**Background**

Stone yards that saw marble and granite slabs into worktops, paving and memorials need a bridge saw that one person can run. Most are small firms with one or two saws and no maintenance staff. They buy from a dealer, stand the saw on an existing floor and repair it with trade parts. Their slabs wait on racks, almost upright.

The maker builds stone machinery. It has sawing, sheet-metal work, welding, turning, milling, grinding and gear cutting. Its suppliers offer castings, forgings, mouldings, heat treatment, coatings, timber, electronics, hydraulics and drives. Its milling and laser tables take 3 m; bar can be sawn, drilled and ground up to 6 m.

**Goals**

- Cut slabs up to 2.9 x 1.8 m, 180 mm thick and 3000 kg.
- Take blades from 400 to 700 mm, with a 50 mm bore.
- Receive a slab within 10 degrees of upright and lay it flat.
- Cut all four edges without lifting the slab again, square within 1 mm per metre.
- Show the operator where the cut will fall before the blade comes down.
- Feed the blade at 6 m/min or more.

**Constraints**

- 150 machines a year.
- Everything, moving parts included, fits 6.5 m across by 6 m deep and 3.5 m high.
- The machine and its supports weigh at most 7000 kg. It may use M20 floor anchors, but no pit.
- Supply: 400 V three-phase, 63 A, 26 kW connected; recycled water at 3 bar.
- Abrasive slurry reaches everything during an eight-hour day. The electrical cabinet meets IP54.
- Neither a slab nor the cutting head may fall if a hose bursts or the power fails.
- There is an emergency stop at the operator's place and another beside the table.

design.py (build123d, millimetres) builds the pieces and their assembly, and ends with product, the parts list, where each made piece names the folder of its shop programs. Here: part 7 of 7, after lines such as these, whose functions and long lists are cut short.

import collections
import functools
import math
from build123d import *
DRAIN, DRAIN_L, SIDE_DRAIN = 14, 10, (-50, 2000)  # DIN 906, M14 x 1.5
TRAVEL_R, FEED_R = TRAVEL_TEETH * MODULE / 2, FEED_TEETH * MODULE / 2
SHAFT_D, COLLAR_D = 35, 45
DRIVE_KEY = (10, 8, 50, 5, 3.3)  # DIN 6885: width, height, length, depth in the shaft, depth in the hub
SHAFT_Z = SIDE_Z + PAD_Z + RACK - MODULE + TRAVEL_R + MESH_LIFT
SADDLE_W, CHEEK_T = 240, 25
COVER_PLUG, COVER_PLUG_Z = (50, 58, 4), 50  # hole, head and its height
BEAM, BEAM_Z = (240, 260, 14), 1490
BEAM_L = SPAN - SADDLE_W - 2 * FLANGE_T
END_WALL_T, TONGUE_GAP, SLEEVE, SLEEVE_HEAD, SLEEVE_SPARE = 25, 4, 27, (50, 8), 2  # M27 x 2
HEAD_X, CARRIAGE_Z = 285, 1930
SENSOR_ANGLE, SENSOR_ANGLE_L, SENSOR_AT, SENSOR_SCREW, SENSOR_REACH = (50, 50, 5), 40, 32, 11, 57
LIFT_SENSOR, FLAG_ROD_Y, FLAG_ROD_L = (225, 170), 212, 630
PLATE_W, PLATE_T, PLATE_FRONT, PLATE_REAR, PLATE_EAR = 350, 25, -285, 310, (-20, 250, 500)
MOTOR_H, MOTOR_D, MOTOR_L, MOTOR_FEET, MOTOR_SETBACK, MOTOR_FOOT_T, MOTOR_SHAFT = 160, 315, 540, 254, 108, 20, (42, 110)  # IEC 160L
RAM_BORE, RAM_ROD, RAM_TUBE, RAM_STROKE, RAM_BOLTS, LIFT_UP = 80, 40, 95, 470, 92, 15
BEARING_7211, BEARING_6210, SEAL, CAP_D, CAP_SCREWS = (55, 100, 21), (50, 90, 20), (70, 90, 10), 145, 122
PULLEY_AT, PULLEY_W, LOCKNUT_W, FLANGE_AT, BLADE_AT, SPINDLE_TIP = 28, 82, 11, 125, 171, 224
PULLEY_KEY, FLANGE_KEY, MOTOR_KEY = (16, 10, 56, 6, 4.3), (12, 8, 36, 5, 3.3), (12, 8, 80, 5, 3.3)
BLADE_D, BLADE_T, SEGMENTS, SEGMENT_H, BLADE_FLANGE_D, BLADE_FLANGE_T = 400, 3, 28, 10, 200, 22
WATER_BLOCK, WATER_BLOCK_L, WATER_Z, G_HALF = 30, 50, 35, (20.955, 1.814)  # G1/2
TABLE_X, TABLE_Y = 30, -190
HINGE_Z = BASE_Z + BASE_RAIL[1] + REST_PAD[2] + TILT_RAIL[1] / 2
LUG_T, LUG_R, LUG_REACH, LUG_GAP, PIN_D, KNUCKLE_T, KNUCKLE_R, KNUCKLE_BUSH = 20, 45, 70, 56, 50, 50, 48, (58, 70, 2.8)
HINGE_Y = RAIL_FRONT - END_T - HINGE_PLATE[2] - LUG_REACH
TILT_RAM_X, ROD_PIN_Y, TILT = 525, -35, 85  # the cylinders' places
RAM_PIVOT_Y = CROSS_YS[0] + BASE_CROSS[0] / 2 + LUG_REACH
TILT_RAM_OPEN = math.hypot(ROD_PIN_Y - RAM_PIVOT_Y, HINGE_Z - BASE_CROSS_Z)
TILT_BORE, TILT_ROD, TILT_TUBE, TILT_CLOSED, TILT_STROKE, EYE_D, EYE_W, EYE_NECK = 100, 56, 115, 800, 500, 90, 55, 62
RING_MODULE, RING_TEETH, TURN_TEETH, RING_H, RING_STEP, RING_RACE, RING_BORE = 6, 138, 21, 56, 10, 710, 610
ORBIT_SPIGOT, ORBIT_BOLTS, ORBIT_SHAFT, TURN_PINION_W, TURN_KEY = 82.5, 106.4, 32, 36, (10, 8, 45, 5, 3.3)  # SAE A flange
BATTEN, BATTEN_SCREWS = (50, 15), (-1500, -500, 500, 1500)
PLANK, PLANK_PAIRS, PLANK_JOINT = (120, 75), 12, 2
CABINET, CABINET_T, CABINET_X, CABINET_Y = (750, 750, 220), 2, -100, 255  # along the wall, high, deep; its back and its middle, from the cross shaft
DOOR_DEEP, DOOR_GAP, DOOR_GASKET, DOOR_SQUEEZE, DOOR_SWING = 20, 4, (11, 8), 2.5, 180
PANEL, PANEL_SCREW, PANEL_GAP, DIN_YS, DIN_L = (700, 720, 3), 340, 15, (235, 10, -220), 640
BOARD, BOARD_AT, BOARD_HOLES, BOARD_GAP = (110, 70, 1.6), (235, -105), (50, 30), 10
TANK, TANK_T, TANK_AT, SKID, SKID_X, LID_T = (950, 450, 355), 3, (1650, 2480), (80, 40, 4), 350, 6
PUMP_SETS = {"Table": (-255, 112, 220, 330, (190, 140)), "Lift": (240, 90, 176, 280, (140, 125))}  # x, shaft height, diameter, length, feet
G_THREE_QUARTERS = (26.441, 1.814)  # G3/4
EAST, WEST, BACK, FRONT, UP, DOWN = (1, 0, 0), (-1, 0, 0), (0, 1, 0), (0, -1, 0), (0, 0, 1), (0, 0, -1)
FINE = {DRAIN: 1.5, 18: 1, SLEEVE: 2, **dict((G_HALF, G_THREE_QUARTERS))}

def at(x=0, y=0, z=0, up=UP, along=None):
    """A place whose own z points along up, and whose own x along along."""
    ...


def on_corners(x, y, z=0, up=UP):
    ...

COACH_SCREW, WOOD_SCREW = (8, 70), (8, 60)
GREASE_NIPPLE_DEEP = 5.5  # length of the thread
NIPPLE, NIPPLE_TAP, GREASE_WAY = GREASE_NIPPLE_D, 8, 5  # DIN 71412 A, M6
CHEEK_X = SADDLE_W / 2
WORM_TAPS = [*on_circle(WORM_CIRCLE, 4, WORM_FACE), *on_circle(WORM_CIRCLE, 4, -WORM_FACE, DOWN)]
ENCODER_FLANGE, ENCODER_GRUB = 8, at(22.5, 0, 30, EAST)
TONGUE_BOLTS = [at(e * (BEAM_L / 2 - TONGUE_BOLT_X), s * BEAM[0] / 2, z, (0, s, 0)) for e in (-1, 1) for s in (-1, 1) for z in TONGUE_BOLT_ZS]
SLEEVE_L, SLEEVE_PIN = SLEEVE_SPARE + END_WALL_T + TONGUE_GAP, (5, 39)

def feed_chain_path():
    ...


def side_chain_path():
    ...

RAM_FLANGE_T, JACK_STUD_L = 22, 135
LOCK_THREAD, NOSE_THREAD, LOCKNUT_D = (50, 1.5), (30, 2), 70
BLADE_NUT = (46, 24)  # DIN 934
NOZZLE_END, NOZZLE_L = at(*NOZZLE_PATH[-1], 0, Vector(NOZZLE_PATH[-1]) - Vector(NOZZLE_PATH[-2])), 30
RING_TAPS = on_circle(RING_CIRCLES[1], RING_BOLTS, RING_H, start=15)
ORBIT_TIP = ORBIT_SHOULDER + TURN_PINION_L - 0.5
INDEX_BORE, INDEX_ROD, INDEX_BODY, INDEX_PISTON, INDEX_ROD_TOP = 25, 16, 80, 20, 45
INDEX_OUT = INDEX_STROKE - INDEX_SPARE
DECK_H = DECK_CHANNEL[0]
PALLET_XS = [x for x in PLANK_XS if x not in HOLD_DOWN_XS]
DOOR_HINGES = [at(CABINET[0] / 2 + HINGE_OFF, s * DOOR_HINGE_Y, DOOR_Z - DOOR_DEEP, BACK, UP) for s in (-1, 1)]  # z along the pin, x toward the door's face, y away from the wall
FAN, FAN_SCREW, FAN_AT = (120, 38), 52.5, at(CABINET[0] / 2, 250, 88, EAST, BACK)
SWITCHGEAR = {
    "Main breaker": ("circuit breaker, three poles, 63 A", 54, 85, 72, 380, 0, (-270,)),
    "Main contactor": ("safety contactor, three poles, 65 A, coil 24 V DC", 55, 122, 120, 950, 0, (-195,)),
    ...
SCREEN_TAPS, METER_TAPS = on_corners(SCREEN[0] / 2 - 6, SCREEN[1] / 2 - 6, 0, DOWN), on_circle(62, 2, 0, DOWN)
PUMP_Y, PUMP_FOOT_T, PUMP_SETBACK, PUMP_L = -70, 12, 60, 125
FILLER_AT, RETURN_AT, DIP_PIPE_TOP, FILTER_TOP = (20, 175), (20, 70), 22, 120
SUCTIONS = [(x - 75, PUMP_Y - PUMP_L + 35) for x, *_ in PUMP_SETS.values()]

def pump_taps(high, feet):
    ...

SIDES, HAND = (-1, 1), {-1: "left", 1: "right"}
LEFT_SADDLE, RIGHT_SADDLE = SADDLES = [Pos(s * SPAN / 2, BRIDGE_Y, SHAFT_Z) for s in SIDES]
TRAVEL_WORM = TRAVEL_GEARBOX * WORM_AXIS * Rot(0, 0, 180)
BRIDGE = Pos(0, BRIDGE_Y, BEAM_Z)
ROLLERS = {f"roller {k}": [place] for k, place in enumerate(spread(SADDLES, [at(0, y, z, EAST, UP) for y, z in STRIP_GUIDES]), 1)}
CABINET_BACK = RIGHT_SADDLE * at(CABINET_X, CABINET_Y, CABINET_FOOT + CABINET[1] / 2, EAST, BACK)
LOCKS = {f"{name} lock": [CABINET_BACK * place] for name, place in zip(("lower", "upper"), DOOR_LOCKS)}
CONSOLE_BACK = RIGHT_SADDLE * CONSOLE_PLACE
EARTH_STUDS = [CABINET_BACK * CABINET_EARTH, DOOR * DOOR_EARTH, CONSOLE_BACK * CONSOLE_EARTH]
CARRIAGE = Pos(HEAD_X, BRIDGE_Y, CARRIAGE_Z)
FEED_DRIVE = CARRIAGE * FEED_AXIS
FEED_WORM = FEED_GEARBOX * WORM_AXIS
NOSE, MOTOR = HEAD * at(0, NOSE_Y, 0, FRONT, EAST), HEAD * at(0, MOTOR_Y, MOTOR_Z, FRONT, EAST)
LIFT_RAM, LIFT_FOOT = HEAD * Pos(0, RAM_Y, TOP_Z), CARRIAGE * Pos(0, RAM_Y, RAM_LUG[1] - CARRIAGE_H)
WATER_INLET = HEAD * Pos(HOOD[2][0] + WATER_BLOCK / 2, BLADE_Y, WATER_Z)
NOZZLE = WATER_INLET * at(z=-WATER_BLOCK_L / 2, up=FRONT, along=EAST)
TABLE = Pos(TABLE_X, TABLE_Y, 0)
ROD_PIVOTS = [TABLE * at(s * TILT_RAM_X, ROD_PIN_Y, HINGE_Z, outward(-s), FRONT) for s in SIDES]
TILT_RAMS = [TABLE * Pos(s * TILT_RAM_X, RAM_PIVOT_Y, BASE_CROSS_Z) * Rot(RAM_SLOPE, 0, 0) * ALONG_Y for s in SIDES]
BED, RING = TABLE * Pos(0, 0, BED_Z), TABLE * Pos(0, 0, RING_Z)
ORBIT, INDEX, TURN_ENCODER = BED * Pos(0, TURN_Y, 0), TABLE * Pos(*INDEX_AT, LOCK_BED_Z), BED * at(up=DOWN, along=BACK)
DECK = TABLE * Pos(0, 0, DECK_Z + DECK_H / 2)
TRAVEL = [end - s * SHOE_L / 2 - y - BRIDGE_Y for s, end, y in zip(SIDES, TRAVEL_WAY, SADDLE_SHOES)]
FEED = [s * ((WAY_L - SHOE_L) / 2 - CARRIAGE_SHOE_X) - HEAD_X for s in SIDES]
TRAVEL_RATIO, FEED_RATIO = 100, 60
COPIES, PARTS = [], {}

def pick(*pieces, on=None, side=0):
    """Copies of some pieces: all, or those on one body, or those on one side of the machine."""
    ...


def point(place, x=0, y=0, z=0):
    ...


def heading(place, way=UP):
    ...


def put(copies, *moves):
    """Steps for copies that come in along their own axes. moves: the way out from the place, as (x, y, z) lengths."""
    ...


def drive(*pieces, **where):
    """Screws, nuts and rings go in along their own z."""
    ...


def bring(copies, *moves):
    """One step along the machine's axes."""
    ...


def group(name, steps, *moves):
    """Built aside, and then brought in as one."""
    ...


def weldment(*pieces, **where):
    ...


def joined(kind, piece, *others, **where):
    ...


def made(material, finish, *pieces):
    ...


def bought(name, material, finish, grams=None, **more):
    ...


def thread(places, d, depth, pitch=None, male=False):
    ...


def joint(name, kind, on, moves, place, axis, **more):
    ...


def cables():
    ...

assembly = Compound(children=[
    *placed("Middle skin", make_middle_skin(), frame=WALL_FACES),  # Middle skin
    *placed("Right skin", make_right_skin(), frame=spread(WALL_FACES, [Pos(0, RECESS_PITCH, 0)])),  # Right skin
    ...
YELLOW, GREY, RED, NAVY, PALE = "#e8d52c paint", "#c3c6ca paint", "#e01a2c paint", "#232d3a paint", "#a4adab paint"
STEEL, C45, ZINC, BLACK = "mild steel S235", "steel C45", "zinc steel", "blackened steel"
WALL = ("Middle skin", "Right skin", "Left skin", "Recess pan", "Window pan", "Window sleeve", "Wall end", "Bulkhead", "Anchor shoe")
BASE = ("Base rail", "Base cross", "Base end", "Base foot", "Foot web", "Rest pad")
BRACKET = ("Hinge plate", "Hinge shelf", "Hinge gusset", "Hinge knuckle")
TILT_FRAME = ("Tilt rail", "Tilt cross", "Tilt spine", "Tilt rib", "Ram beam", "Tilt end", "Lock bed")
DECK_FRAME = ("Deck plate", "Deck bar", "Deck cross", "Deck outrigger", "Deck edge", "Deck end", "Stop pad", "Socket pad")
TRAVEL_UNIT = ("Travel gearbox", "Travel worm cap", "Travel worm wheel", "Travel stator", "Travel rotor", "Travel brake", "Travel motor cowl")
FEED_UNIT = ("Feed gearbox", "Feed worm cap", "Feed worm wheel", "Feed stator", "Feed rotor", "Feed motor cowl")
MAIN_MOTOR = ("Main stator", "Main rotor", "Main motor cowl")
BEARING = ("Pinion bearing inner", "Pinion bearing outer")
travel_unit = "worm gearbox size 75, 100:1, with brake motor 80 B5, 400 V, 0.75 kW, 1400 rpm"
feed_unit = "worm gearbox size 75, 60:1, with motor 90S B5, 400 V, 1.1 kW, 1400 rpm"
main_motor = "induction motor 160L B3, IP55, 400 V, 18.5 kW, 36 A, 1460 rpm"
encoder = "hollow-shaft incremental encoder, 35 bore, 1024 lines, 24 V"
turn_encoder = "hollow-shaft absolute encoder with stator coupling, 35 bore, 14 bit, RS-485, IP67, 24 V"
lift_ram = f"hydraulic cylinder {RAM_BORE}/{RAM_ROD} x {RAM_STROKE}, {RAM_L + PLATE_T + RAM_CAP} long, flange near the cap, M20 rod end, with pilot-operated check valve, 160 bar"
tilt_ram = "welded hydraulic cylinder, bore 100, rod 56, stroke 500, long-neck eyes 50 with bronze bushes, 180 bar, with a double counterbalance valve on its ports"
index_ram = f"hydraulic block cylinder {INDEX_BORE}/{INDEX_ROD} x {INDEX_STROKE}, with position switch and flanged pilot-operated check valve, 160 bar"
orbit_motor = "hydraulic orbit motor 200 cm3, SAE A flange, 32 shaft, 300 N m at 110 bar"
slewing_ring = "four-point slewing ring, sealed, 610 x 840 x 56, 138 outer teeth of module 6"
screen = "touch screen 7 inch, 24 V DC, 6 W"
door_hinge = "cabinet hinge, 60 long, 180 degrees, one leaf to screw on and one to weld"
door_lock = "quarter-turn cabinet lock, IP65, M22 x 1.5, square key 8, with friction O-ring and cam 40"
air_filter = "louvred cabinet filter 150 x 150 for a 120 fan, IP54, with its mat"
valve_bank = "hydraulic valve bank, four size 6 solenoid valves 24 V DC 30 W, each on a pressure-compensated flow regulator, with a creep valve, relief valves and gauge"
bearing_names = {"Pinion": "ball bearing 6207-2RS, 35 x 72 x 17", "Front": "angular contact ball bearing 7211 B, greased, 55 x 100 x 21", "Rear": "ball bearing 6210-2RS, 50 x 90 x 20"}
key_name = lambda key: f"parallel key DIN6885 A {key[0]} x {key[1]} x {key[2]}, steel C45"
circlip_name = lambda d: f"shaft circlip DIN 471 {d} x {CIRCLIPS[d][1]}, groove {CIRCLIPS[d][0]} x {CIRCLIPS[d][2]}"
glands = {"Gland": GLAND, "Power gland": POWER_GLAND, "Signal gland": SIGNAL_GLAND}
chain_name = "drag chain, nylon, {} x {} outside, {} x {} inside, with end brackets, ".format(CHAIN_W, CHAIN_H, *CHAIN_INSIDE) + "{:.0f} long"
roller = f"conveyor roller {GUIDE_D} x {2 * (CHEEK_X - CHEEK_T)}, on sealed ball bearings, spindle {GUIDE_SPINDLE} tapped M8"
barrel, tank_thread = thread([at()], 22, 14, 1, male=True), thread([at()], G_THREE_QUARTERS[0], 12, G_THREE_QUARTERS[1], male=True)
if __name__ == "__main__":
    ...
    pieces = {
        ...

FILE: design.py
        **made(STEEL, GREY, "End cover", "Side tray", "Side dog", "Saddle cover", "Plugged cover", "Keeper bar", "Beam flange", "Beam tongue", "Feed tray", "Tray end", "Chain arm",
               "Cabinet rail", "Console arm", "Console shelf", "Cross tube", "Coupling"),
        **made(C45, "steel", "Prism way", "Flat way", "Feed prism", "Feed way", "Keeper track", "Travel rack", "Feed rack", "Drive shaft", "Idle shaft", "Feed shaft", "Travel pinion", "Feed pinion", "Turn pinion", "Seal sleeve", "Index pin", "Index bush", "Pivot pin"),
        **made("phosphor bronze", "bronze", "Prism shoe", "Flat shoe", "Column bush", "Knuckle bush"),
        **made(STEEL, ZINC, "Deck stub", "Tongue sleeve", "Keeper peg", "Sensor angle", "Gearbox adapter", "Flap bar", "Pinion washer", "Pulley washer", "Inner flange"),
        **made("steel DC01", PALE, "Cabinet", "Cabinet door", "Console", "Fascia"),
        **made(STEEL, PALE, "Cabinet foot", "Lock keeper"),
        **made("steel DC01", "steel", "Shoe shim"),
        **made("galvanised steel DX51D", ZINC, "Mounting panel"),
        **made("aluminium 6061-T6", "aluminium", "Dog strip"),
        **made("FR4", "green plastic", "Valve board"),
        **made("cast iron", RED, "Carriage", "Spindle housing"),
        **made(STEEL, RED, "Feed dog", "Keeper plate", "Feed housing", "Tie plate", "Top plate", "Motor plate", "Front cap", "Rear cap", "Outer flange", "Shroud bar", "Shroud", "Shroud back", "Pulley guard", "Hood back", "Hood", "Nut cover", "Water block"),
        **made("hardened shaft steel", "chrome", "Column"),
        **made("alloy steel 42CrMo4", "steel", "Spindle"),
        **made("cast iron", BLACK, "Motor pulley", "Spindle pulley"),
        **made("rubber", "#26302a rubber", "Splash flap"),
        **made(STEEL, NAVY, *BASE, *BRACKET, *TILT_FRAME, *DECK_FRAME, "Ring bed", "Pin lug", "Pin stop", "Stop cheek"),
        **made("alloy steel 42CrMo4", NAVY, "Stop arm"),
        **made("cast iron", NAVY, "Index guide"),
        **made("oak", "#7a4526 paint", "Edge batten", "Inner batten"),
        **made("pine", "pine", "Plank"),
        **made(STEEL, "#16181b paint", "Tank skid", "Tank", "Tank end", "Tank rim", "Tank lid"),
        **made("rubber NBR", "black rubber", "Tank gasket"),
        **{piece: {"bought": part.label} for piece, part in PARTS.items() if part.label},
        "Cover strip": bought("green rubber conveyor belting, 170 x 2, cut and punched", "rubber", "#14632e rubber", flexible=True),
        "Left bellows": bought("way cover bellows, coated fabric, 320 x 110, with end frames and three sliding carriers, 180 to 3800 long", "fabric", "#d01828 plastic", 4000, flexible=True),
        "Right bellows": bought("way cover bellows, coated fabric, 320 x 110, with end frames and three sliding carriers, 180 to 3800 long", "fabric", "#d01828 plastic", 4000, flexible=True),
        "Side chain": bought(chain_name.format(side_chain_path().length), "PA6", "black plastic", 3000, flexible=True),
        "Feed chain": bought(chain_name.format(feed_chain_path().length), "PA6", "black plastic", 4200, flexible=True),
        "Button station": bought("push button station, four jog buttons and a latching stop, IP65, 24 V", "aluminium A380", "#8d9094 paint", 900),
        **{piece: bought(key_name(key), C45, "steel") for piece, key in (("Pinion key", DRIVE_KEY), ("Coupling key", DRIVE_KEY), ("Gearbox key", DRIVE_KEY), ("Motor key", MOTOR_KEY),
                                                                         ("Pulley key", PULLEY_KEY), ("Flange key", FLANGE_KEY), ("Turn key", TURN_KEY))},
        **{piece: bought(circlip_name(d), "spring steel", BLACK, flexible=True) for piece, d in (("Pinion circlip", SHAFT_D), ("Pin circlip", PIN_D), ("Spindle circlip", BEARING_6210[0]))},
        **{f"{piece} bearing {part}": bought(name, "bearing steel 100Cr6", "steel") for piece, name in bearing_names.items() for part in ("inner", "outer")},
        "Strip guide": bought(roller, STEEL, ZINC, threads=thread([at(z=s * (CHEEK_X - CHEEK_T), up=(0, 0, s)) for s in SIDES], 8, 20)),
        "Strip roller": bought(roller, STEEL, ZINC),
        "Cover plug": bought(f"blanking plug for a {COVER_PLUG[0]} mm hole, to snap in", "LDPE", "black plastic"),
        **dict.fromkeys(("Side bed", "Bridge bed", "Track bed", "Shoe bed"), bought("self-levelling epoxy machine grout, oil-proof, 100 MPa", "resin", "grey plastic")),
        "Drain plug": bought("taper screw plug DIN906 M14x1.5, steel, hexagon socket 7", STEEL, ZINC, threads=thread([at()], DRAIN, DRAIN_L, FINE[DRAIN], male=True)),
        "Grease nipple": bought("grease nipple M6, DIN 71412 A, straight", ZINC, ZINC, 3.1, threads=thread([at()], NIPPLE, GREASE_NIPPLE_DEEP, male=True)),
        "Buffer": bought("rubber block buffer 50 x 56 x 36, 90 Shore A, with a steel sleeve for M12", "rubber NBR", "black rubber"),
        "Buffer washer": bought("washer ISO7089 M12, 24 x 2.5, zinc steel", STEEL, ZINC),
        "Keeper shim": bought("pack of shim rings 13 x 24, 2.55 thick in steps of 0.05", STEEL, "steel"),
        "Lap shim": bought("shim ring 4.3 x 8 x 2", "stainless steel 304", "stainless steel"),
        "Lock washer": bought("wedge-locking washer pair M16, 25.4 x 3.4", STEEL, ZINC),
        "Station washer": bought("large or penny washer ISO7093 M6, 18 x 1.6, zinc steel", STEEL, ZINC),
        "Cabinet washer": bought("spacer 9 x 28 x 8, zinc steel", STEEL, ZINC),
        "Travel gearbox": bought(travel_unit, "aluminium A380", "#c4c6c8 paint", 6200, threads=thread(WORM_TAPS, 8, 16)),
        "Travel worm cap": bought(travel_unit, "rubber NBR", "black rubber", 30),
        "Travel worm wheel": bought(travel_unit, "phosphor bronze", "steel", 2400),
        "Travel stator": bought(travel_unit, "aluminium A380", "#c4c6c8 paint", 7000),
        "Travel rotor": bought(travel_unit, C45, "steel", 3000),
        "Travel brake": bought(travel_unit, STEEL, BLACK, 2000),
        "Travel motor cowl": bought(travel_unit, "steel DC01", "#b4b6b8 paint", 500),
        "Feed gearbox": bought(feed_unit, "aluminium A380", "#b0b0b0 paint", 6200, threads=thread(WORM_TAPS, 8, 16)),
        "Feed worm cap": bought(feed_unit, "rubber NBR", "black rubber", 30),
        "Feed worm wheel": bought(feed_unit, "phosphor bronze", "steel", 2400),
        "Feed stator": bought(feed_unit, "aluminium A380", "#b0b0b0 paint", 9000),
        "Feed rotor": bought(feed_unit, C45, "steel", 3800),
        "Feed motor cowl": bought(feed_unit, "steel DC01", "#6a6a6c paint", 500),
        "Main stator": bought(main_motor, "cast iron", "#1b1b1d paint", 105000),
        "Main rotor": bought(main_motor, C45, "steel", 36000, threads=thread([at(z=MOTOR_SHAFT[1])], 16, 36)),
        "Main motor cowl": bought(main_motor, "steel DC01", "#9a9890 paint", 3000),
        "Encoder": bought(encoder, "aluminium 6061-T6", "black paint", 450),
        "Encoder hub": bought(encoder, "stainless steel 304", "steel", 150, threads=thread([ENCODER_GRUB], 5, 5)),
        "Proximity switch": bought("inductive proximity switch M18, 8 mm range, 24 V DC, with locknut", "brass C360", "nickel", 90, threads=thread([at()], 18, SENSOR_REACH, 1, male=True)),
        "Panel post": bought("brass pillar, 10 across flats, 15 long, tapped M6 right through", "brass C360", "brass", threads=thread([at(z=PANEL_GAP)], 6, PANEL_GAP)),
        "Board post": bought("brass pillar, 5.5 across flats, 10 long, M3 hole and stud", "brass C360", "brass", threads=thread([at(z=BOARD_GAP)], 3, BOARD_GAP - 3) + thread([at()], 3, 6, male=True)),
        "DIN rail": bought("top-hat rail EN 60715, 35 x 7.5 x 640", "galvanised steel DX51D", ZINC),
        **{piece: bought(name, "PC", "light grey plastic", grams) for piece, (name, _, _, _, grams, *_) in SWITCHGEAR.items()},
        "Cabinet fan": bought("fan 120 x 38, 24 V 6 W", "PBT-GF30", "black plastic", 280, threads=thread(on_corners(FAN_SCREW, FAN_SCREW, 0, DOWN), 4, 12)),
        "Air filter": bought(air_filter, "ABS", "light grey plastic"),
        "Filter mat": bought(air_filter, "foam", "white plastic"),
        "Door gasket": bought("self-adhesive EPDM foam strip 11 x 8", "foam", "black rubber"),
        "Fascia gasket": bought("self-adhesive EPDM foam strip 3 x 6", "foam", "black rubber"),
        "Fixed leaf": bought(door_hinge, STEEL, ZINC),
        "Door leaf": bought(door_hinge, STEEL, PALE),
        "Door lock": bought(door_lock, "zinc", "chrome", threads=thread([at(z=8)], 22, 8 + CABINET_T, 1.5, male=True)),
        "Lock cam": bought(door_lock, STEEL, ZINC),
        "Door lock nut": bought("thin nut M22 x 1.5", "brass C360", "nickel", threads=thread([at(z=6)], 22, 6, 1.5)),
        **{piece: bought(f"cable gland M{d} x 1.5, nylon", "PA6", "black plastic", threads=thread([at()], d, 10, 1.5, male=True)) for piece, d in glands.items()},
        **{f"{piece} nut": bought(f"gland locknut M{d} x 1.5, nylon", "PA6", "black plastic", threads=thread([at(z=6)], d, 6, 1.5)) for piece, d in glands.items()},
        "Isolator knob": bought("lockable rotary handle for a 22 mm hole", "PA6", "red plastic", 40, threads=barrel),
        "Isolator": bought("main switch, three poles, 400 V, 63 A, for a 22 mm hole", "PA6", "black plastic", 260, threads=thread([at()], 22, 15, 1)),
        "Touch screen": bought(screen, "ABS", "black plastic", 550, threads=thread(SCREEN_TAPS, 3, 5)),
        "Screen glass": bought(screen, "glass", "#35c8e8 plastic", 50),
        "Meter": bought("panel meter 56 x 56, 500 V or 50 A", "ABS", "#b9c2d0 plastic", 120, threads=thread(METER_TAPS, 3, 5)),
        "Push button": bought("push button or selector head for a 22 mm hole", "PA6", "#2a2426 plastic", 25, threads=barrel),
        "Emergency stop": bought("emergency stop head, 40 mm mushroom, for a 22 mm hole", "PA6", "red plastic", 40, threads=barrel),
        "Contact block": bought("contact block, two contacts, 24 V 3 A, with fixing collar", "PA6", "black plastic", 30, threads=thread([at()], 22, 15, 1)),
        "Line laser": bought("red line laser, 650 nm, 24 V 1 W, on a swivel foot", "aluminium 6061-T6", "black paint", 160),
        "Wiper": bought("rod wiper 70 x 80 x 7, nbr", "rubber NBR", "black rubber"),
        "Depth sensor": bought("draw-wire sensor, 750 mm, 4 to 20 mA, IP65, 24 V", "aluminium 6061-T6", "black paint", 400),
        "Sensor box": bought("sensor distribution box, four M12 sockets, IP67, 24 V", "PBT-GF30", "black plastic"),
        "Wire eye": bought("eye bolt M6 x 10", "stainless steel 304", "stainless steel", threads=thread([at()], 6, 10, male=True)),
        "Lift barrel": bought(lift_ram, STEEL, "#141418 paint", 15500, threads=thread(on_corners(RAM_BOLTS / 2, RAM_BOLTS / 2), 12, RAM_FLANGE_T)),
        "Lift rod": bought(lift_ram, C45, "chrome", 7000, threads=thread([at(up=DOWN)], 20, 36)),
        "Belt": bought("banded V-belt, four ribs, SPB 3550", "rubber CR", "black rubber", 3700),
        "Shaft seal": bought("rotary shaft seal 70 x 90 x 10, type A, nbr", "rubber NBR", "black rubber"),
        "Locknut": bought("bearing locknut KM10, M50 x 1.5, self-locking", C45, BLACK, threads=thread([at(z=LOCKNUT_W)], LOCK_THREAD[0], LOCKNUT_W, LOCK_THREAD[1])),
        "Blade nut": bought("hexagon nut M30 x 2, left-hand", C45, ZINC, threads=thread([at(z=BLADE_NUT[1])], NOSE_THREAD[0], BLADE_NUT[1], NOSE_THREAD[1])),
        "Blade": bought("segmented diamond blade for stone, 400 x 3.8, bore 50", "spring steel", "steel"),
        "Water valve": bought("ball valve G1/2 with hose tail 16", "brass CW617N", "#c83a28 paint", 220, threads=thread([at()], G_HALF[0], 12, G_HALF[1], male=True)),
        "Water nozzle": bought("jointed coolant hose G1/2 with round nozzle, 300 long", "acetal (POM)", "black plastic", 70, threads=thread([at(up=FRONT)], G_HALF[0], 12, G_HALF[1], male=True)),
        "Tilt barrel": bought(tilt_ram, STEEL, "#141418 paint", 24500),
        "Tilt rod": bought(tilt_ram, C45, "chrome", 18100),
        "Slewing ring inner": bought(slewing_ring, "alloy steel 42CrMo4", BLACK),
        "Slewing ring outer": bought(slewing_ring, "alloy steel 42CrMo4", BLACK, threads=thread(RING_TAPS, 12, 30)),
        "Orbit motor": bought(orbit_motor, "cast iron", "#141418 paint", 6500),
        "Orbit shaft": bought(orbit_motor, C45, "steel", 2000, threads=thread([at(z=ORBIT_TIP)], 8, 22)),
        "Index cylinder": bought(index_ram, STEEL, BLACK),
        "Index rod": bought(index_ram, C45, "chrome", threads=thread([at(z=INDEX_ROD_TOP)], 10, 20)),
        "Index wiper": bought("rod wiper 30 x 38 x 5, nbr", "rubber NBR", "black rubber"),
        "Index spacer": bought("spacer sleeve 6.4 x 12 x 5", "stainless steel 304", "stainless steel"),
        "Socket washer": bought("washer ISO7089 M10, 20 x 2, zinc steel", STEEL, ZINC),
        "Turn encoder": bought(turn_encoder, "aluminium 6061-T6", "black paint", 450),
        "Turn encoder hub": bought(turn_encoder, "stainless steel 304", "steel", 150, threads=thread([ENCODER_GRUB], 5, 5)),
        "Coach screw": bought("coach screw DIN 571, 8 x 70", STEEL, ZINC, threads=thread([at(z=-20)], COACH_SCREW[0], COACH_SCREW[1] - 20, -3.6, male=True)),
        "Table pump": bought("motor pump, 400 V, 4 kW, 1440 rpm, with gear pump 10 cm3, 140 bar, relief at 160 bar", "cast iron", "#141418 paint", 42000, threads=thread(pump_taps(*PUMP_SETS["Table"][1::3]), 8, PUMP_FOOT_T)),
        "Lift pump": bought("motor pump, 400 V, 1.5 kW, 1400 rpm, with gear pump 6 cm3, 60 bar", "cast iron", "#141418 paint", 24000, threads=thread(pump_taps(*PUMP_SETS["Lift"][1::3]), 8, PUMP_FOOT_T)),
        "Manifold": bought(valve_bank, STEEL, "#1f4f96 paint"),
        "Solenoid valve": bought(valve_bank, "cast iron", "#141418 paint", 1600),
        "Index valve": bought(valve_bank, "cast iron", "#141418 paint", 1200),
        "Flow regulator": bought(valve_bank, STEEL, BLACK, 1000),
        "Creep valve": bought(valve_bank, STEEL, "#141418 paint", 300),
        "Return filter": bought("return filter G3/4, 10 micron, 40 litres a minute, with bypass and dip pipe", "aluminium A380", "#141418 paint", 900, threads=tank_thread),
        "Pressure gauge": bought(valve_bank, "stainless steel 304", "stainless steel", 220),
        "Filler cap": bought("filler breather G3/4", "PA6", "black plastic", 90, threads=tank_thread),
        "Dip pipe": bought("tank pipe 22 x 300 with strainer gauze and G3/4 union", STEEL, ZINC, threads=tank_thread),
    }

    for piece in ("Hood bolt", "Hood nut", "Hood screw", "Flap screw"):  # A2, since they stand in the spray
        pieces[piece].update(material="stainless steel 304", finish="stainless steel")
    pieces["Stop bolt"].update(material="alloy steel 42CrMo4", finish=ZINC)  # class 10.9, since they hold the slab
    pieces["Tank lid"]["threads"] = thread([at(x, y, LID_T) for x, y in (*SUCTIONS, RETURN_AT, FILLER_AT)], G_THREE_QUARTERS[0], LID_T, G_THREE_QUARTERS[1])
    pieces["Top plate"]["threads"] = thread([at(LIFT_SENSOR[0], FLAG_ROD_Y, PLATE_T)], 16, PLATE_T)
    pieces["Bridge beam"]["threads"] = thread(TONGUE_BOLTS, SLEEVE, END_WALL_T, FINE[SLEEVE])
    pieces["Tongue sleeve"]["threads"] = thread([at()], SLEEVE, SLEEVE_L, FINE[SLEEVE], male=True)

    joins = [
        *(join for s in SIDES for join in weldment(*WALL, "Top bar", side=s)),
        *joined("weld", "Side dog", "Side tray"), *joined("weld", "Coupling", "Cross tube"), *joined("weld", "Beam tongue", "Beam flange"),
        *joined("weld", "Tray end", "Feed tray"), *joined("weld", "Console shelf", "Console arm"), *joined("weld", "Hood", "Nut cover", "Water block"),
        *joined("weld", "Pulley guard", "Shroud"), *joined("weld", "Cabinet", "Cabinet foot", "Lock keeper"), *joined("weld", "Door leaf", "Cabinet door"),
        *weldment(*BASE), *weldment(*BRACKET, on="frame"), *weldment(*TILT_FRAME), *joined("weld", "Ring bed", "Tilt spine", "Tilt cross", "Tilt rib"),
        *weldment(*DECK_FRAME), *weldment("Tank skid", "Tank", "Tank end", "Tank rim"),
        *joined("weld", "Pin lug", "Base cross", "Ram beam", "Hinge plate", "Pin stop"),
        *joined("press", "Column bush", "Carriage", "Wiper"), *joined("press", "Knuckle bush", "Hinge knuckle"), *joined("press", "Shaft seal", "Front cap"),
        *joined("press", "Deck stub", "Deck plate"), *joined("press", "Index wiper", "Index guide"),
        *joined("press", "Door nut", "Cabinet"), *joined("press", "Filter nut", "Cabinet door"), *joined("press", "Fascia nut", "Fascia"), *joined("press", "Panel nut", "Mounting panel"),
        *joined("press", "Lip nut", "Hood back"),
        *joined("press", "Pinion bearing inner", "Drive shaft", "Idle shaft", "Feed shaft"), *joined("press", "Spindle", "Front bearing inner", "Rear bearing inner"),
        *joined("press", "Pinion bearing outer", "Feed housing"),
        *joined("glue", "Side bed", "Side beam"), *joined("glue", "Bridge beam", "Bridge bed", "Track bed"), *joined("glue", "Carriage", "Shoe bed"),
        *joined("glue", "Screen glass", "Touch screen"), *joined("glue", "Door gasket", "Cabinet door"), *joined("glue", "Fascia gasket", "Fascia"),
        *joined("snap", "DIN rail", *SWITCHGEAR), *joined("snap", "Cover plug", "Plugged cover"),
    ]

    def wall(s):
        here = lambda *names: pick(*names, side=s)
        return group(f"wall {HAND[s]}", [
            bring(here("Bulkhead")), put(here("Middle skin"), (150, 0, 0)), put(here("Right skin"), (150, 0, 0)), put(here("Left skin"), (150, 0, 0)),
            put(here("Window pan")[:1], (0, 0, 60)), put(here("Window sleeve"), (-200, 0, 0)), put(here("Window pan")[1:], (0, 0, 60)), drive("Recess pan", "Anchor shoe", "Wall end", side=s),
            bring(here("Top bar"))], (0, 0, 150))

    def side_beam(s):
        here = lambda *names: pick(*names, on="frame", side=s)
        return group(f"side beam {HAND[s]}", [
            bring(here("Side beam")), in_place("poured", "Side bed", side=s), drive("Drain plug", "Rack seal", on="frame", side=s), bring(here("Travel rack")), put(here("Rack bolt"), (0, 0, 40), (80, 0, 0)), bring(here("Prism way", "Flat way")), bring(here("Buffer")),
            drive("Prism screw", "Way screw", "Buffer washer", "Buffer screw", on="frame", side=s)], (0, 0, 150))

    def saddle(s):
        here = lambda *names: [c for c in pick(*names, side=s) if c.body in ("bridge", "cross shaft")]
        inward, bearings = (-s * 320, 0, 0), sorted(here(*BEARING), key=lambda c: -s * c.place.position.X)
        rollers = pick("Strip guide", "Strip roller", side=s)
        return group(f"saddle {HAND[s]}", [
            bring(here("Saddle")), bring(here("Shoe shim"), (0, 0, -120)), bring(here("Prism shoe", "Flat shoe"), (0, 0, -120)), drive("Shoe screw", on="bridge", side=s),
            *(bring(rollers[k::4], (0, 0, way)) for k, way in enumerate((-120, 200, 200, -120))), drive("Guide screw", side=s),
            bring(bearings[:2], (s * 40, 0, 0)), bring(here("Travel pinion"), (-s * 12, 0, 0), (0, 0, -150)),
            group(f"pinion shaft {HAND[s]}", [bring(here("Drive shaft", "Idle shaft")), drive("Pinion key", on="cross shaft", side=s)], (-s * 450, 0, 0)),
            bring(bearings[2:], inward), drive("Coupling key", side=s),
            group(f"beam end {HAND[s]}", [bring(here("Beam flange")), bring(here("Beam tongue"), inward)], inward), drive("Flange bolt", side=s)], (s * 150, 0, 0))

    def keepers(s):
        return group(f"keepers {HAND[s]}", [bring(pick("Keeper bar", side=s)), bring(pick("Keeper peg", side=s), (s * 60, 0, 0)), drive("Peg bolt", side=s)], (-s * 80, 0, 0))

    def hinge_bracket(s):
        here = lambda *names: pick(*names, on="frame", side=s)
        return group(f"hinge bracket {HAND[s]}", [
            bring(here("Hinge plate")), bring(here("Hinge shelf"), (0, -150, 0)), bring(here("Hinge gusset"), (0, -150, 0)), bring(here("Hinge knuckle")), drive("Knuckle bush", side=s)], (0, -100, 0))

    def keeper_plate(s):
        here = lambda name: [c for c in pick(name, on="carriage") if s * (c.place.position.X - HEAD_X) > 0 and c.place.position.Z < BEAM_Z]
        return group(f"keeper plate {HAND[s]}", [bring(here("Keeper plate")), bring(here("Keeper shim")), bring(here("Flat shoe")), put(here("Keeper shoe screw"), (0, 0, 60))], (0, 0, -100))

    in_place = lambda how, *names, **where: [{"put": [c.name], "in_place": how} for c in pick(*names, **where)]
    earth_stud = lambda k: [put([copy], (0, 0, 20)) for copy in pick("Earth stud", "Earth nut") if (copy.place.position - EARTH_STUDS[k].position).length < 20]
    lugs = lambda y: [c for c in pick("Pin lug") if abs(c.place.position.Y - TABLE_Y - y) < 1]
    order = [
        group("base", [
            bring(pick("Base cross")), *(bring(pick("Base rail", side=s), (s * 50, 0, 0)) for s in SIDES), drive("Base end"), bring(pick("Foot web"), (0, 0, -100)),
            bring(pick("Base foot"), (0, 0, -50)), bring(pick("Rest pad")), bring(lugs(RAM_PIVOT_Y)), drive("Pin stop", on="frame")], (0, 0, 100)),
        drive("Sensor angle", "Sensor screw", "Proximity switch", on="frame"), hinge_bracket(-1), hinge_bracket(1), drive("Hinge bolt", on="frame"),
        bring(pick("Tilt barrel", "Tilt rod"), (0, 0, 300)), drive("Pivot pin", "Pin circlip", "Grease nipple", on="frame"),
        group("tilt frame", [
            bring(pick("Tilt spine")), bring(pick("Tilt cross", "Tilt rib")), bring(pick("Ram beam")), bring(pick("Tilt rail")), drive("Tilt end"), bring(pick("Ring bed")), bring(lugs(ROD_PIN_Y), (0, 0, -150)),
            drive("Hinge plate", on="tilt frame"), bring(lugs(HINGE_Y), (0, -100, 0)), drive("Pin stop", "Hinge bolt", on="tilt frame"), bring(pick("Lock bed")),
            group("index guide", [bring(pick("Index guide")), drive("Index wiper"), put(pick("Grease nipple")[-1:], (0, 0, 20))], (0, 0, 100)),
            group("index lock", [bring(pick("Index cylinder", "Index rod")), drive("Index pin"), bring(pick("Index spacer"))], (0, 0, -140)), drive("Index screw"),
            bring(pick("Orbit motor", "Orbit shaft"), (0, 0, -100)), drive("Orbit screw", "Turn key", "Turn pinion", "Pinion washer", "Pinion screw")], (0, 0, 200)),
        put(pick("Pivot pin", on="tilt frame")[:2], (0, 0, 110)), *(bring(pick("Pivot pin", side=s)[2:], (-s * 105, 0, 0), (0, 0, 150)) for s in SIDES), drive("Pin circlip", on="tilt frame"),
        put(pick("Grease nipple", on="tilt frame")[:-1], (0, 0, 20)),
        bring(pick("Slewing ring inner", "Slewing ring outer")), drive("Ring screw"),
        group("deck", [
            bring(pick("Deck plate")), bring(pick("Deck bar")), bring(pick("Deck cross")), bring(pick("Deck outrigger")), bring(pick("Deck end")), drive("Deck edge"),
            bring(pick("Stop pad"), (0, -80, 0)), bring(pick("Socket pad"), (0, 0, -50)), bring(pick("Deck stub"), (0, 0, 200)),
            bring(pick("Index bush"), (0, 0, -50)), drive("Socket washer", "Socket screw")], (0, 0, 200)),
        drive("Deck screw"), bring(pick("Turn encoder", "Turn encoder hub"), (0, 0, -60)), drive("Encoder screw", on="tilt frame"), put(pick("Encoder set screw", on="deck"), (0, 0, 40)),
        bring(pick("Edge batten")), drive("Batten screw"),
        group("pallet", [bring(pick("Inner batten")), bring(pick("Plank")[:len(PALLET_XS)]), drive("Plank screw")], (0, 0, 100)),
        bring(pick("Plank")[len(PALLET_XS):]), put(pick("Coach screw"), (0, 0, 200)), drive("Stop arm", "Stop cheek", "Stop bolt"),

        group("tank", [bring(pick("Tank skid")), bring(pick("Tank")), drive("Tank end"), bring(pick("Tank rim"))], (0, 0, 100)), bring(pick("Tank gasket")),
        group("tank lid", [
            bring(pick("Tank lid")), drive("Dip pipe", "Return filter"), bring(pick("Table pump", "Lift pump")), drive("Pump bolt"),
            bring(pick("Manifold", "Flow regulator", "Solenoid valve", "Index valve", "Creep valve", "Pressure gauge")), drive("Manifold screw", "Manifold nut", "Filler cap")], (0, 0, 350)),
        drive("Lid screw"),

        wall(-1), wall(1), drive("Levelling stud"), bring(pick("Levelling nut")), side_beam(-1), side_beam(1), put(pick("Beam nut"), (0, 0, 36), (80, 0, 0)),
        group("side tray", [bring(pick("Side tray")), bring(pick("Side dog"))], (100, 0, 0)), drive("Side tray screw"),
        *(bring(pick(piece), (-150, 0, 0)) for piece in ("Station washer", "Button station", "Station screw")),
        group("bridge", [
            bring(pick("Bridge beam")), in_place("poured", "Bridge bed"), bring(pick("Feed prism", "Feed way", "Feed rack")), bring(pick("Buffer", on="bridge")),
            drive("Prism screw", "Way screw", "Feed rack screw", "Buffer washer", "Buffer screw", "Drain plug", "Keeper track", "Track screw", on="bridge"), in_place("poured", "Track bed"),
            bring(pick("Dog strip"), (0, -50, 0)), drive("Dog strip screw", "Feed dog", "Dog screw"),
            group("cross shaft", [bring(pick("Cross tube")), put(pick("Coupling"), (0, 0, -60))], (BEAM_L + 100, 0, 0)),
            saddle(-1), saddle(1), drive("Tongue sleeve", "Tongue bolt")], (0, 0, 200)),
        keepers(-1), keepers(1), drive("Keeper bolt"), in_place("threaded", "Cover strip"), drive("End cover", "End screw"), bring(pick("Saddle cover", "Plugged cover"), (0, 0, 300)), drive("Cover screw", "Cover plug"),
        bring(pick("Gearbox adapter"), (-220, 0, 0)), *(bring([bolt], (-32, 0, 0), (0, 0, math.copysign(150, bolt.place.position.Z - SHAFT_Z))) for bolt in pick("Adapter bolt")),
        drive("Gearbox key", on="cross shaft"), bring(pick(*TRAVEL_UNIT), (-120, 0, 0)), drive("Gearbox bolt"),
        bring(pick("Encoder", "Encoder hub"), (80, 0, 0)), drive("Encoder screw", on="bridge"), bring(pick("Encoder set screw", on="cross shaft"), (0, 0, 40)),
        group("feed tray", [bring(pick("Feed tray")), put(pick("Tray end"), (0, 0, -50))], (0, 400, 0)), drive("Tray end screw"),
        bring(pick("Chain arm"), (100, 0, 0)), drive("Chain arm bolt"), drive("Sensor angle", "Sensor screw", "Proximity switch", on="bridge"),
        group("carriage", [
            bring(pick("Carriage")), drive("Column bush", "Wiper"), drive("Grease nipple", "Depth sensor", "Depth sensor screw", "Sensor box", "Sensor box screw", on="carriage"), bring([c for c in pick("Prism shoe", "Flat shoe", on="carriage") if c.place.position.Z > BEAM_Z], (0, 0, -400)),
            drive("Bedded shoe screw"), in_place("poured", "Shoe bed"), drive("Feed stud"),
            group("feed drive", [
                bring(pick("Feed housing")), bring([c for c in pick(*BEARING) if c.body in ("carriage", "feed shaft")], (0, 0, 180)), bring(pick("Feed shaft"), (0, 0, 250)),
                drive("Gearbox key", on="feed shaft"), bring(pick(*FEED_UNIT)), drive("Feed gearbox screw")], (0, 0, 200)),
            put(pick("Feed nut"), (0, 0, 13), (100, 0, 0)), drive("Pinion key", on="feed shaft"), bring(pick("Feed pinion"), (0, 0, -350)), drive("Pinion circlip")], (0, 0, 400)),
        keeper_plate(-1), keeper_plate(1), drive("Keeper plate bolt"), drive("Sensor angle", "Sensor screw", "Proximity switch", on="carriage"),
        bring(pick("Lift barrel", "Lift rod")), drive("Lift rod bolt"), bring(pick("Column"), (0, 0, 600)),
        group("spindle unit", [
            bring(pick("Spindle housing")),
            group("spindle", [bring(pick("Spindle")), *(bring(pick("Front bearing inner", "Front bearing outer")[k::2], (0, -280, 0)) for k in (0, 1))], (0, -280, 0)),
            bring(pick("Rear bearing inner", "Rear bearing outer"), (0, 50, 0)), drive("Spindle circlip"), bring(pick("Seal sleeve"), (0, -230, 0)),
            group("front cap", [bring(pick("Front cap")), put(pick("Shaft seal"), (0, 0, -30))], (0, -230, 0)), drive("Rear cap", "Cap screw"),
            bring(pick("Tie plate")), drive("Housing screw")], (0, 0, -100)),
        bring(pick("Top plate")), drive("Column screw", "Lift barrel screw", "Wire eye"), bring(pick("Flag rod"), (0, 0, FLAG_ROD_L + 50)), *(bring([nut], (0, 0, -FLAG_ROD_L - 20)) for nut in pick("Flag nut")),
        drive("Jack stud"), bring(pick("Jack nut")),
        group("main motor", [bring(pick("Motor plate")), bring(pick(*MAIN_MOTOR)), drive("Motor bolt"), put(pick("Motor nut"), (0, 0, 16), (80, 0, 0))], (0, 0, 100)),
        put(pick("Jack locknut"), (0, 0, 44), (80, 0, 0)), bring(pick("Shroud bar"), (0, -50, 0)), bring(pick("Shroud back"), (0, -250, 0)), drive("Shroud bar screw"),
        drive("Motor key", "Motor pulley", "Pulley washer", "Lock washer", "Pulley bolt"),
        drive("Pulley key"), bring(pick("Spindle pulley"), (0, -200, 0)), bring(pick("Locknut"), (0, -120, 0)), in_place("wound", "Belt"),
        group("shroud", [
            bring(pick("Shroud")), bring(pick("Pulley guard"), (0, 0, -100)), group("hood back", [bring(pick("Hood back")), drive("Lip nut")], (0, -50, 0)), drive("Hood bolt", "Hood nut")], (0, -250, 0)), drive("Shroud screw", "Flange key"),
        *(bring(pick(piece), (0, -110, 0)) for piece in ("Inner flange", "Blade", "Outer flange", "Blade nut")),
        group("hood", [
            bring(pick("Hood")), bring(pick("Nut cover"), (0, -50, 0)), bring(pick("Water block"), (50, 0, 0)), drive("Water valve"), bring(pick("Water nozzle"), (0, 0, -30)),
            bring(pick("Splash flap"), (0, 0, -100)), bring(pick("Flap bar"), (0, 0, -100)), drive("Flap screw")], (0, -120, 0)),
        drive("Hood screw"),
        bring(pick("Left bellows", "Right bellows")), drive("Bellows screw"),

        bring(pick("Cabinet rail")), drive("Cabinet rail screw", "Cabinet washer"),
        group("cabinet", [bring(pick("Cabinet")), bring(pick("Cabinet foot"), (0, 0, 10), (250, 0, 0)), bring(pick("Lock keeper"), (50, 0, 0)), drive("Door nut", "Panel post", "Post screw"),
                          put(pick("Gland")[:-1] + pick("Power gland", "Signal gland"), (0, 0, 40)), put(pick("Gland nut")[:-1] + pick("Power gland nut", "Signal gland nut"), (0, 0, 20))], (0, 0, 100)), drive("Cabinet bolt"),
        group("panel", [
            bring(pick("Mounting panel")), drive("Panel nut", "DIN rail", "DIN rail screw"), put(pick(*SWITCHGEAR), (0, 0, 50)),
            drive("Board post", "Valve board", "Board screw")], (250, 0, 0)), drive("Panel screw"), bring(pick("Cabinet fan"), (0, -12, 0), (200, 0, 0)),
        put(pick("Air filter", "Filter mat", on="bridge"), (0, 0, 30)), drive("Fan screw", on="bridge"),
        drive("Isolator knob"), bring(pick("Isolator"), (0, -20, 0), (200, 0, 0)), *earth_stud(0), drive("Earth screw"),
        put(pick("Door lock", "Lock cam"), (0, 0, -6), (-20, 0, 0), (0, 0, 60)),
        group("door", [
            bring(pick("Cabinet door")), bring(pick("Fixed leaf", "Door leaf"), (0, 50, 0)), drive("Filter nut", "Door gasket"), *earth_stud(1),
            put(pick("Air filter", "Filter mat", on="door"), (0, 0, 30)), drive("Fan screw", on="door")], (100, 0, 0)), drive("Door screw", "Door lock nut"),
        group("console arm", [bring(pick("Console arm")), bring(pick("Console shelf")), drive("Line laser", "Laser screw")], (200, 0, 0)), drive("Console arm bolt"),
        group("console", [bring(pick("Console")), *earth_stud(2), put(pick("Gland")[-1:], (0, 0, 40)), bring(pick("Gland nut")[-1:], heading(CONSOLE_BACK, (20, 0, 0)), heading(CONSOLE_BACK, (0, 0, 200)))], (0, 0, 100)),
        bring(pick("Console screw"), (0, 0, 20), heading(CONSOLE_BACK, (0, 0, 200))),
        group("fascia", [
            bring(pick("Fascia")), drive("Fascia nut"), put(pick("Touch screen", "Screen glass"), (0, 0, 60)), drive("Meter", "Instrument screw", "Push button", "Emergency stop"), put(pick("Contact block"), (0, 0, -50))],
            heading(CONSOLE_BACK, (0, 0, 100))),
        bring(pick("Lap shim"), heading(CONSOLE_BACK, (0, 0, 40))), drive("Fascia screw"), bring(pick("Fascia gasket"), heading(CONSOLE_BACK, (0, 0, 80))),
        in_place("threaded", "Side chain", "Feed chain"), put(pick("Chain screw"), (0, 0, 70)),
    ]

    product = {
        "name": "Stone bridge saw",
        "yearly": 150,
        "pieces": pieces,
        "bodies": {body: [c.name for c in COPIES if c.body == body] for body in dict.fromkeys(c.body for c in COPIES)},
        "joins": joins,  # screws on the head and on turning shafts are set with thread lock, which is not listed

        "joints": [
            joint("travel", "slide", "frame", "bridge", BRIDGE, BACK, range=TRAVEL),  # the PLC also asks the depth sensor for a head within 70 of its top
            joint("cross shaft", "hinge", "bridge", "cross shaft", LEFT_SADDLE, WEST),
            joint("travel rotor", "hinge", "bridge", "travel rotor", TRAVEL_WORM, BACK),
            *(joint(name, "hinge", "bridge", name, place, EAST) for name, (place,) in ROLLERS.items()),
            joint("feed", "slide", "bridge", "carriage", CARRIAGE, EAST, range=FEED),
            joint("feed shaft", "hinge", "carriage", "feed shaft", FEED_DRIVE, UP),
            joint("feed rotor", "hinge", "carriage", "feed rotor", FEED_WORM, BACK),
            joint("lift", "slide", "carriage", "head", LIFT_RAM, UP, range=[LIFT_UP - RAM_STROKE, LIFT_UP]),
            joint("spindle", "hinge", "head", "spindle", NOSE, BACK),
            joint("main rotor", "hinge", "head", "main rotor", MOTOR, BACK),
            joint("tilt", "hinge", "frame", "tilt frame", TABLE * Pos(0, HINGE_Y, HINGE_Z), EAST, range=[0, TILT], after={"travel": TRAVEL[1]}),  # the PLC also asks for 0 from the turn encoder, and for the pin in
            *(joint(f"{side} barrel", "hinge", "frame", f"{side} barrel", ram, EAST, range=[0, 90]) for side, ram in zip(("left", "right"), TILT_RAMS)),
            *(joint(f"{side} rod", "slide", f"{side} barrel", f"{side} rod", ram, heading(ram, EAST), range=[TILT_CLOSED - TILT_RAM_OPEN, TILT_CLOSED + TILT_STROKE - TILT_RAM_OPEN])
              for side, ram in zip(("left", "right"), TILT_RAMS)),
            joint("index", "slide", "tilt frame", "index pin", INDEX, UP, range=[-INDEX_OUT, 0]),
            joint("turn", "hinge", "tilt frame", "deck", RING, UP, range=[-180, 180], after={"index": -INDEX_OUT}),
            joint("turn shaft", "hinge", "tilt frame", "turn shaft", ORBIT, UP),
            joint("door", "hinge", "bridge", "door", CABINET_BACK * DOOR_HINGES[0], UP, range=[0, DOOR_SWING], after=dict.fromkeys(LOCKS, 90), holds_by="hand"),
            *(joint(name, "hinge", "door", name, place, EAST, range=[0, 90], holds_by=[f"Lock cam-{k}", f"Door lock-{k}"]) for k, (name, (place,)) in enumerate(LOCKS.items(), 1)),
        ],
        "stops": [
            {"joint": "travel", "at": TRAVEL[0], "between": ["Flat shoe-1", "Buffer-3"]}, {"joint": "travel", "at": TRAVEL[1], "between": ["Flat shoe-2", "Buffer-4"]},
            {"joint": "feed", "at": FEED[0], "between": ["Flat shoe-3", "Buffer-6"]}, {"joint": "feed", "at": FEED[1], "between": ["Flat shoe-4", "Buffer-8"]},
            *({"joint": "lift", "at": end, "between": ["Lift barrel-1", "Lift rod-1"]} for end in (LIFT_UP - RAM_STROKE, LIFT_UP)),
            {"joint": "index", "at": -INDEX_OUT, "between": ["Index rod-1", "Index cylinder-1"]}, {"joint": "index", "at": 0, "between": ["Index pin-1", "Index bush-1"]},
            {"joint": "tilt", "at": 0, "between": ["Tilt rail-1", "Rest pad-1"]}, {"joint": "door", "at": DOOR_SWING, "between": ["Door leaf-1", "Fixed leaf-1"]},
        ],
        "loops": [{"between": [f"{side} rod", "tilt frame"], "at": point(pivot), "axis": list(EAST)} for side, pivot in zip(("left", "right"), ROD_PIVOTS)],
        "couples": [
            {"follows": "cross shaft", "drive": "travel", "ratio": math.degrees(1 / TRAVEL_R), "between": ["Travel pinion-1", "Travel rack-1"]},
            {"follows": "travel rotor", "drive": "cross shaft", "ratio": TRAVEL_RATIO, "between": ["Travel rotor-1", "Travel worm wheel-1"], "unit": True},
            {"follows": "feed shaft", "drive": "feed", "ratio": math.degrees(1 / FEED_R), "between": ["Feed pinion-1", "Feed rack-1"]},
            {"follows": "feed rotor", "drive": "feed shaft", "ratio": FEED_RATIO, "between": ["Feed rotor-1", "Feed worm wheel-1"], "unit": True},
            {"follows": "main rotor", "drive": "spindle", "between": ["Motor pulley-1", "Spindle pulley-1"], "belt": "Belt-1"},
            {"follows": "turn shaft", "drive": "turn", "ratio": -RING_TEETH / TURN_TEETH, "between": ["Turn pinion-1", "Slewing ring outer-1"]},
        ],
        # Lift and tilt are held by the valves on their cylinders, the deck by the index pin and the valve on its cylinder, and the feed by its worm; the lift pump also works the index pin.
        # A flow regulator under each valve gives its speed. In litres a minute: lift 7.5 up and 2.3 down, tilt 7.6, index 1.2, turn 1.3, and 0.15 with the creep valve on for the last 3 degrees.
        "drives": [
            {"joint": "travel", "by": ["Travel stator-1", "Travel rotor-1"], "rated": 7400, "peak": 11000, "speed": 55, "brake": True},
            {"joint": "feed", "by": ["Feed stator-1", "Feed rotor-1"], "rated": 6400, "peak": 9600, "speed": 110},
            {"joint": "lift", "by": ["Lift rod-1", "Lift barrel-1"], "rated": 25000, "peak": 30000, "speed": 25},
            {"joint": "spindle", "by": ["Main stator-1", "Main rotor-1"], "rated": 121, "peak": 260, "speed": 8760},
            {"joint": "tilt", "by": ["Tilt barrel-1", "Tilt rod-1"], "rated": 50000, "peak": 57000, "speed": 2},  # for both cylinders, at 140 and 160 bar on their shortest arm; one is named
            {"joint": "turn", "by": ["Orbit motor-1", "Orbit shaft-1"], "rated": 1800, "peak": 2200, "speed": 6},
            {"joint": "index", "by": ["Index cylinder-1", "Index rod-1"], "rated": 2400, "peak": 2900, "speed": 40},
        ],
        "tools": [{"on": "Blade-1", "at": point(NOSE, 0, -BLADE_D / 2, BLADE_AT), "payload_kg": 12}, {"on": "Deck plate-1", "at": point(DECK, z=DECK_H / 2 + BATTEN[1] + PLANK[1]), "payload_kg": 3000}],
        # Supply rails. 400 V, three phases, 63 A: mains lead of four single cores of 16 mm2 (loose in the side chain, sealed in one boot at the gland), isolator, main breaker, main contactor; the drive breaker feeds both inverters.
        # 24 V DC, 10 A: control breaker, fed ahead of the contactor, then power supply and DC breaker. Earth: the mains lead's fourth core, to the earth block.
        # Main motor, 36 A: soft starter, 4 x 10 mm2 through the feed chain.
        # Feed motor, 2.7 A: second inverter, 4 x 1.5 mm2 screened, through the feed chain and a loop from the head to the carriage.
        # Travel motor, 1.9 A, and its brake: first inverter and its brake output, 6 x 1.5 mm2 screened, behind the feed tray.
        # Table pump, 8.2 A, and lift pump, 3.5 A: one pump starter each, with its coil on a PLC output, 7 x 2.5 mm2 through the side chain.
        # Eight coils (two each for lift, tilt and turn, one for the index pin, one for creep), 24 V, 1.25 A each: PLC outputs through the valve board, 30 x 0.75 mm2 screened through the side chain.
        # That cable also brings the deck switch, the index switch, the turn encoder (RS-485) and the button station, which plug into the valve bank, to the PLC.
        # Travel encoder: the PLC's fast counter, its own screened lead. Travel, feed and lift switches: PLC inputs. Depth sensor: the 4 to 20 mA input; it shares the sensor box and its cable with the carriage's switches.
        # Laser: a PLC output. Fan: 24 V rail. Screen, meters, buttons and emergency stop: the console cable. That stop and the station's lie in series in both channels of the safety relay,
        # which drops the main contactor, the inverters' torque and the valve board's supply; the travel brake then closes by its springs.
        "cables": cables(),
        "slings": [["Left bellows-1", "bridge", "carriage"], ["Right bellows-1", "bridge", "carriage"], ["Feed chain-1", "bridge", "head"], ["Side chain-1", "frame", "bridge"]],
        "order": [step for steps in order for step in steps],
        "show": [
            {"move": {"feed": -1900, "travel": 150}, "seconds": 1.2},
            {"move": {"lift": -425, "spindle": 720}, "seconds": 0.8},
            {"move": {"feed": 1400, "spindle": 3600}, "seconds": 2, "steady": True},
            {"move": {"lift": 0, "index": -INDEX_OUT, "spindle": 4320}, "seconds": 0.6},
            {"move": {"turn": 90, "feed": 0}, "seconds": 0.8},
            {"move": {"turn": 0, "travel": TRAVEL[1]}, "seconds": 0.9},
            {"move": {"index": 0}, "seconds": 0.2},
            {"move": {"tilt": TILT}, "seconds": 1.5},
        ],
        "stands": False,
        "mounted": [c.name for c in pick("Anchor shoe", "Base foot", "Tank skid")],  # shoes and feet take M20 floor anchors; the tank only stands on its skids
        "spec": {"grams": 6000000, "volts": 400, "watts": 26000,
                 "flows": [{"of": "water", "bar": 3, "in": point(WATER_INLET, z=WATER_BLOCK_L / 2 + 75), "out": point(NOZZLE * NOZZLE_END, z=NOZZLE_L - 4), "bore": 8}]},
    }
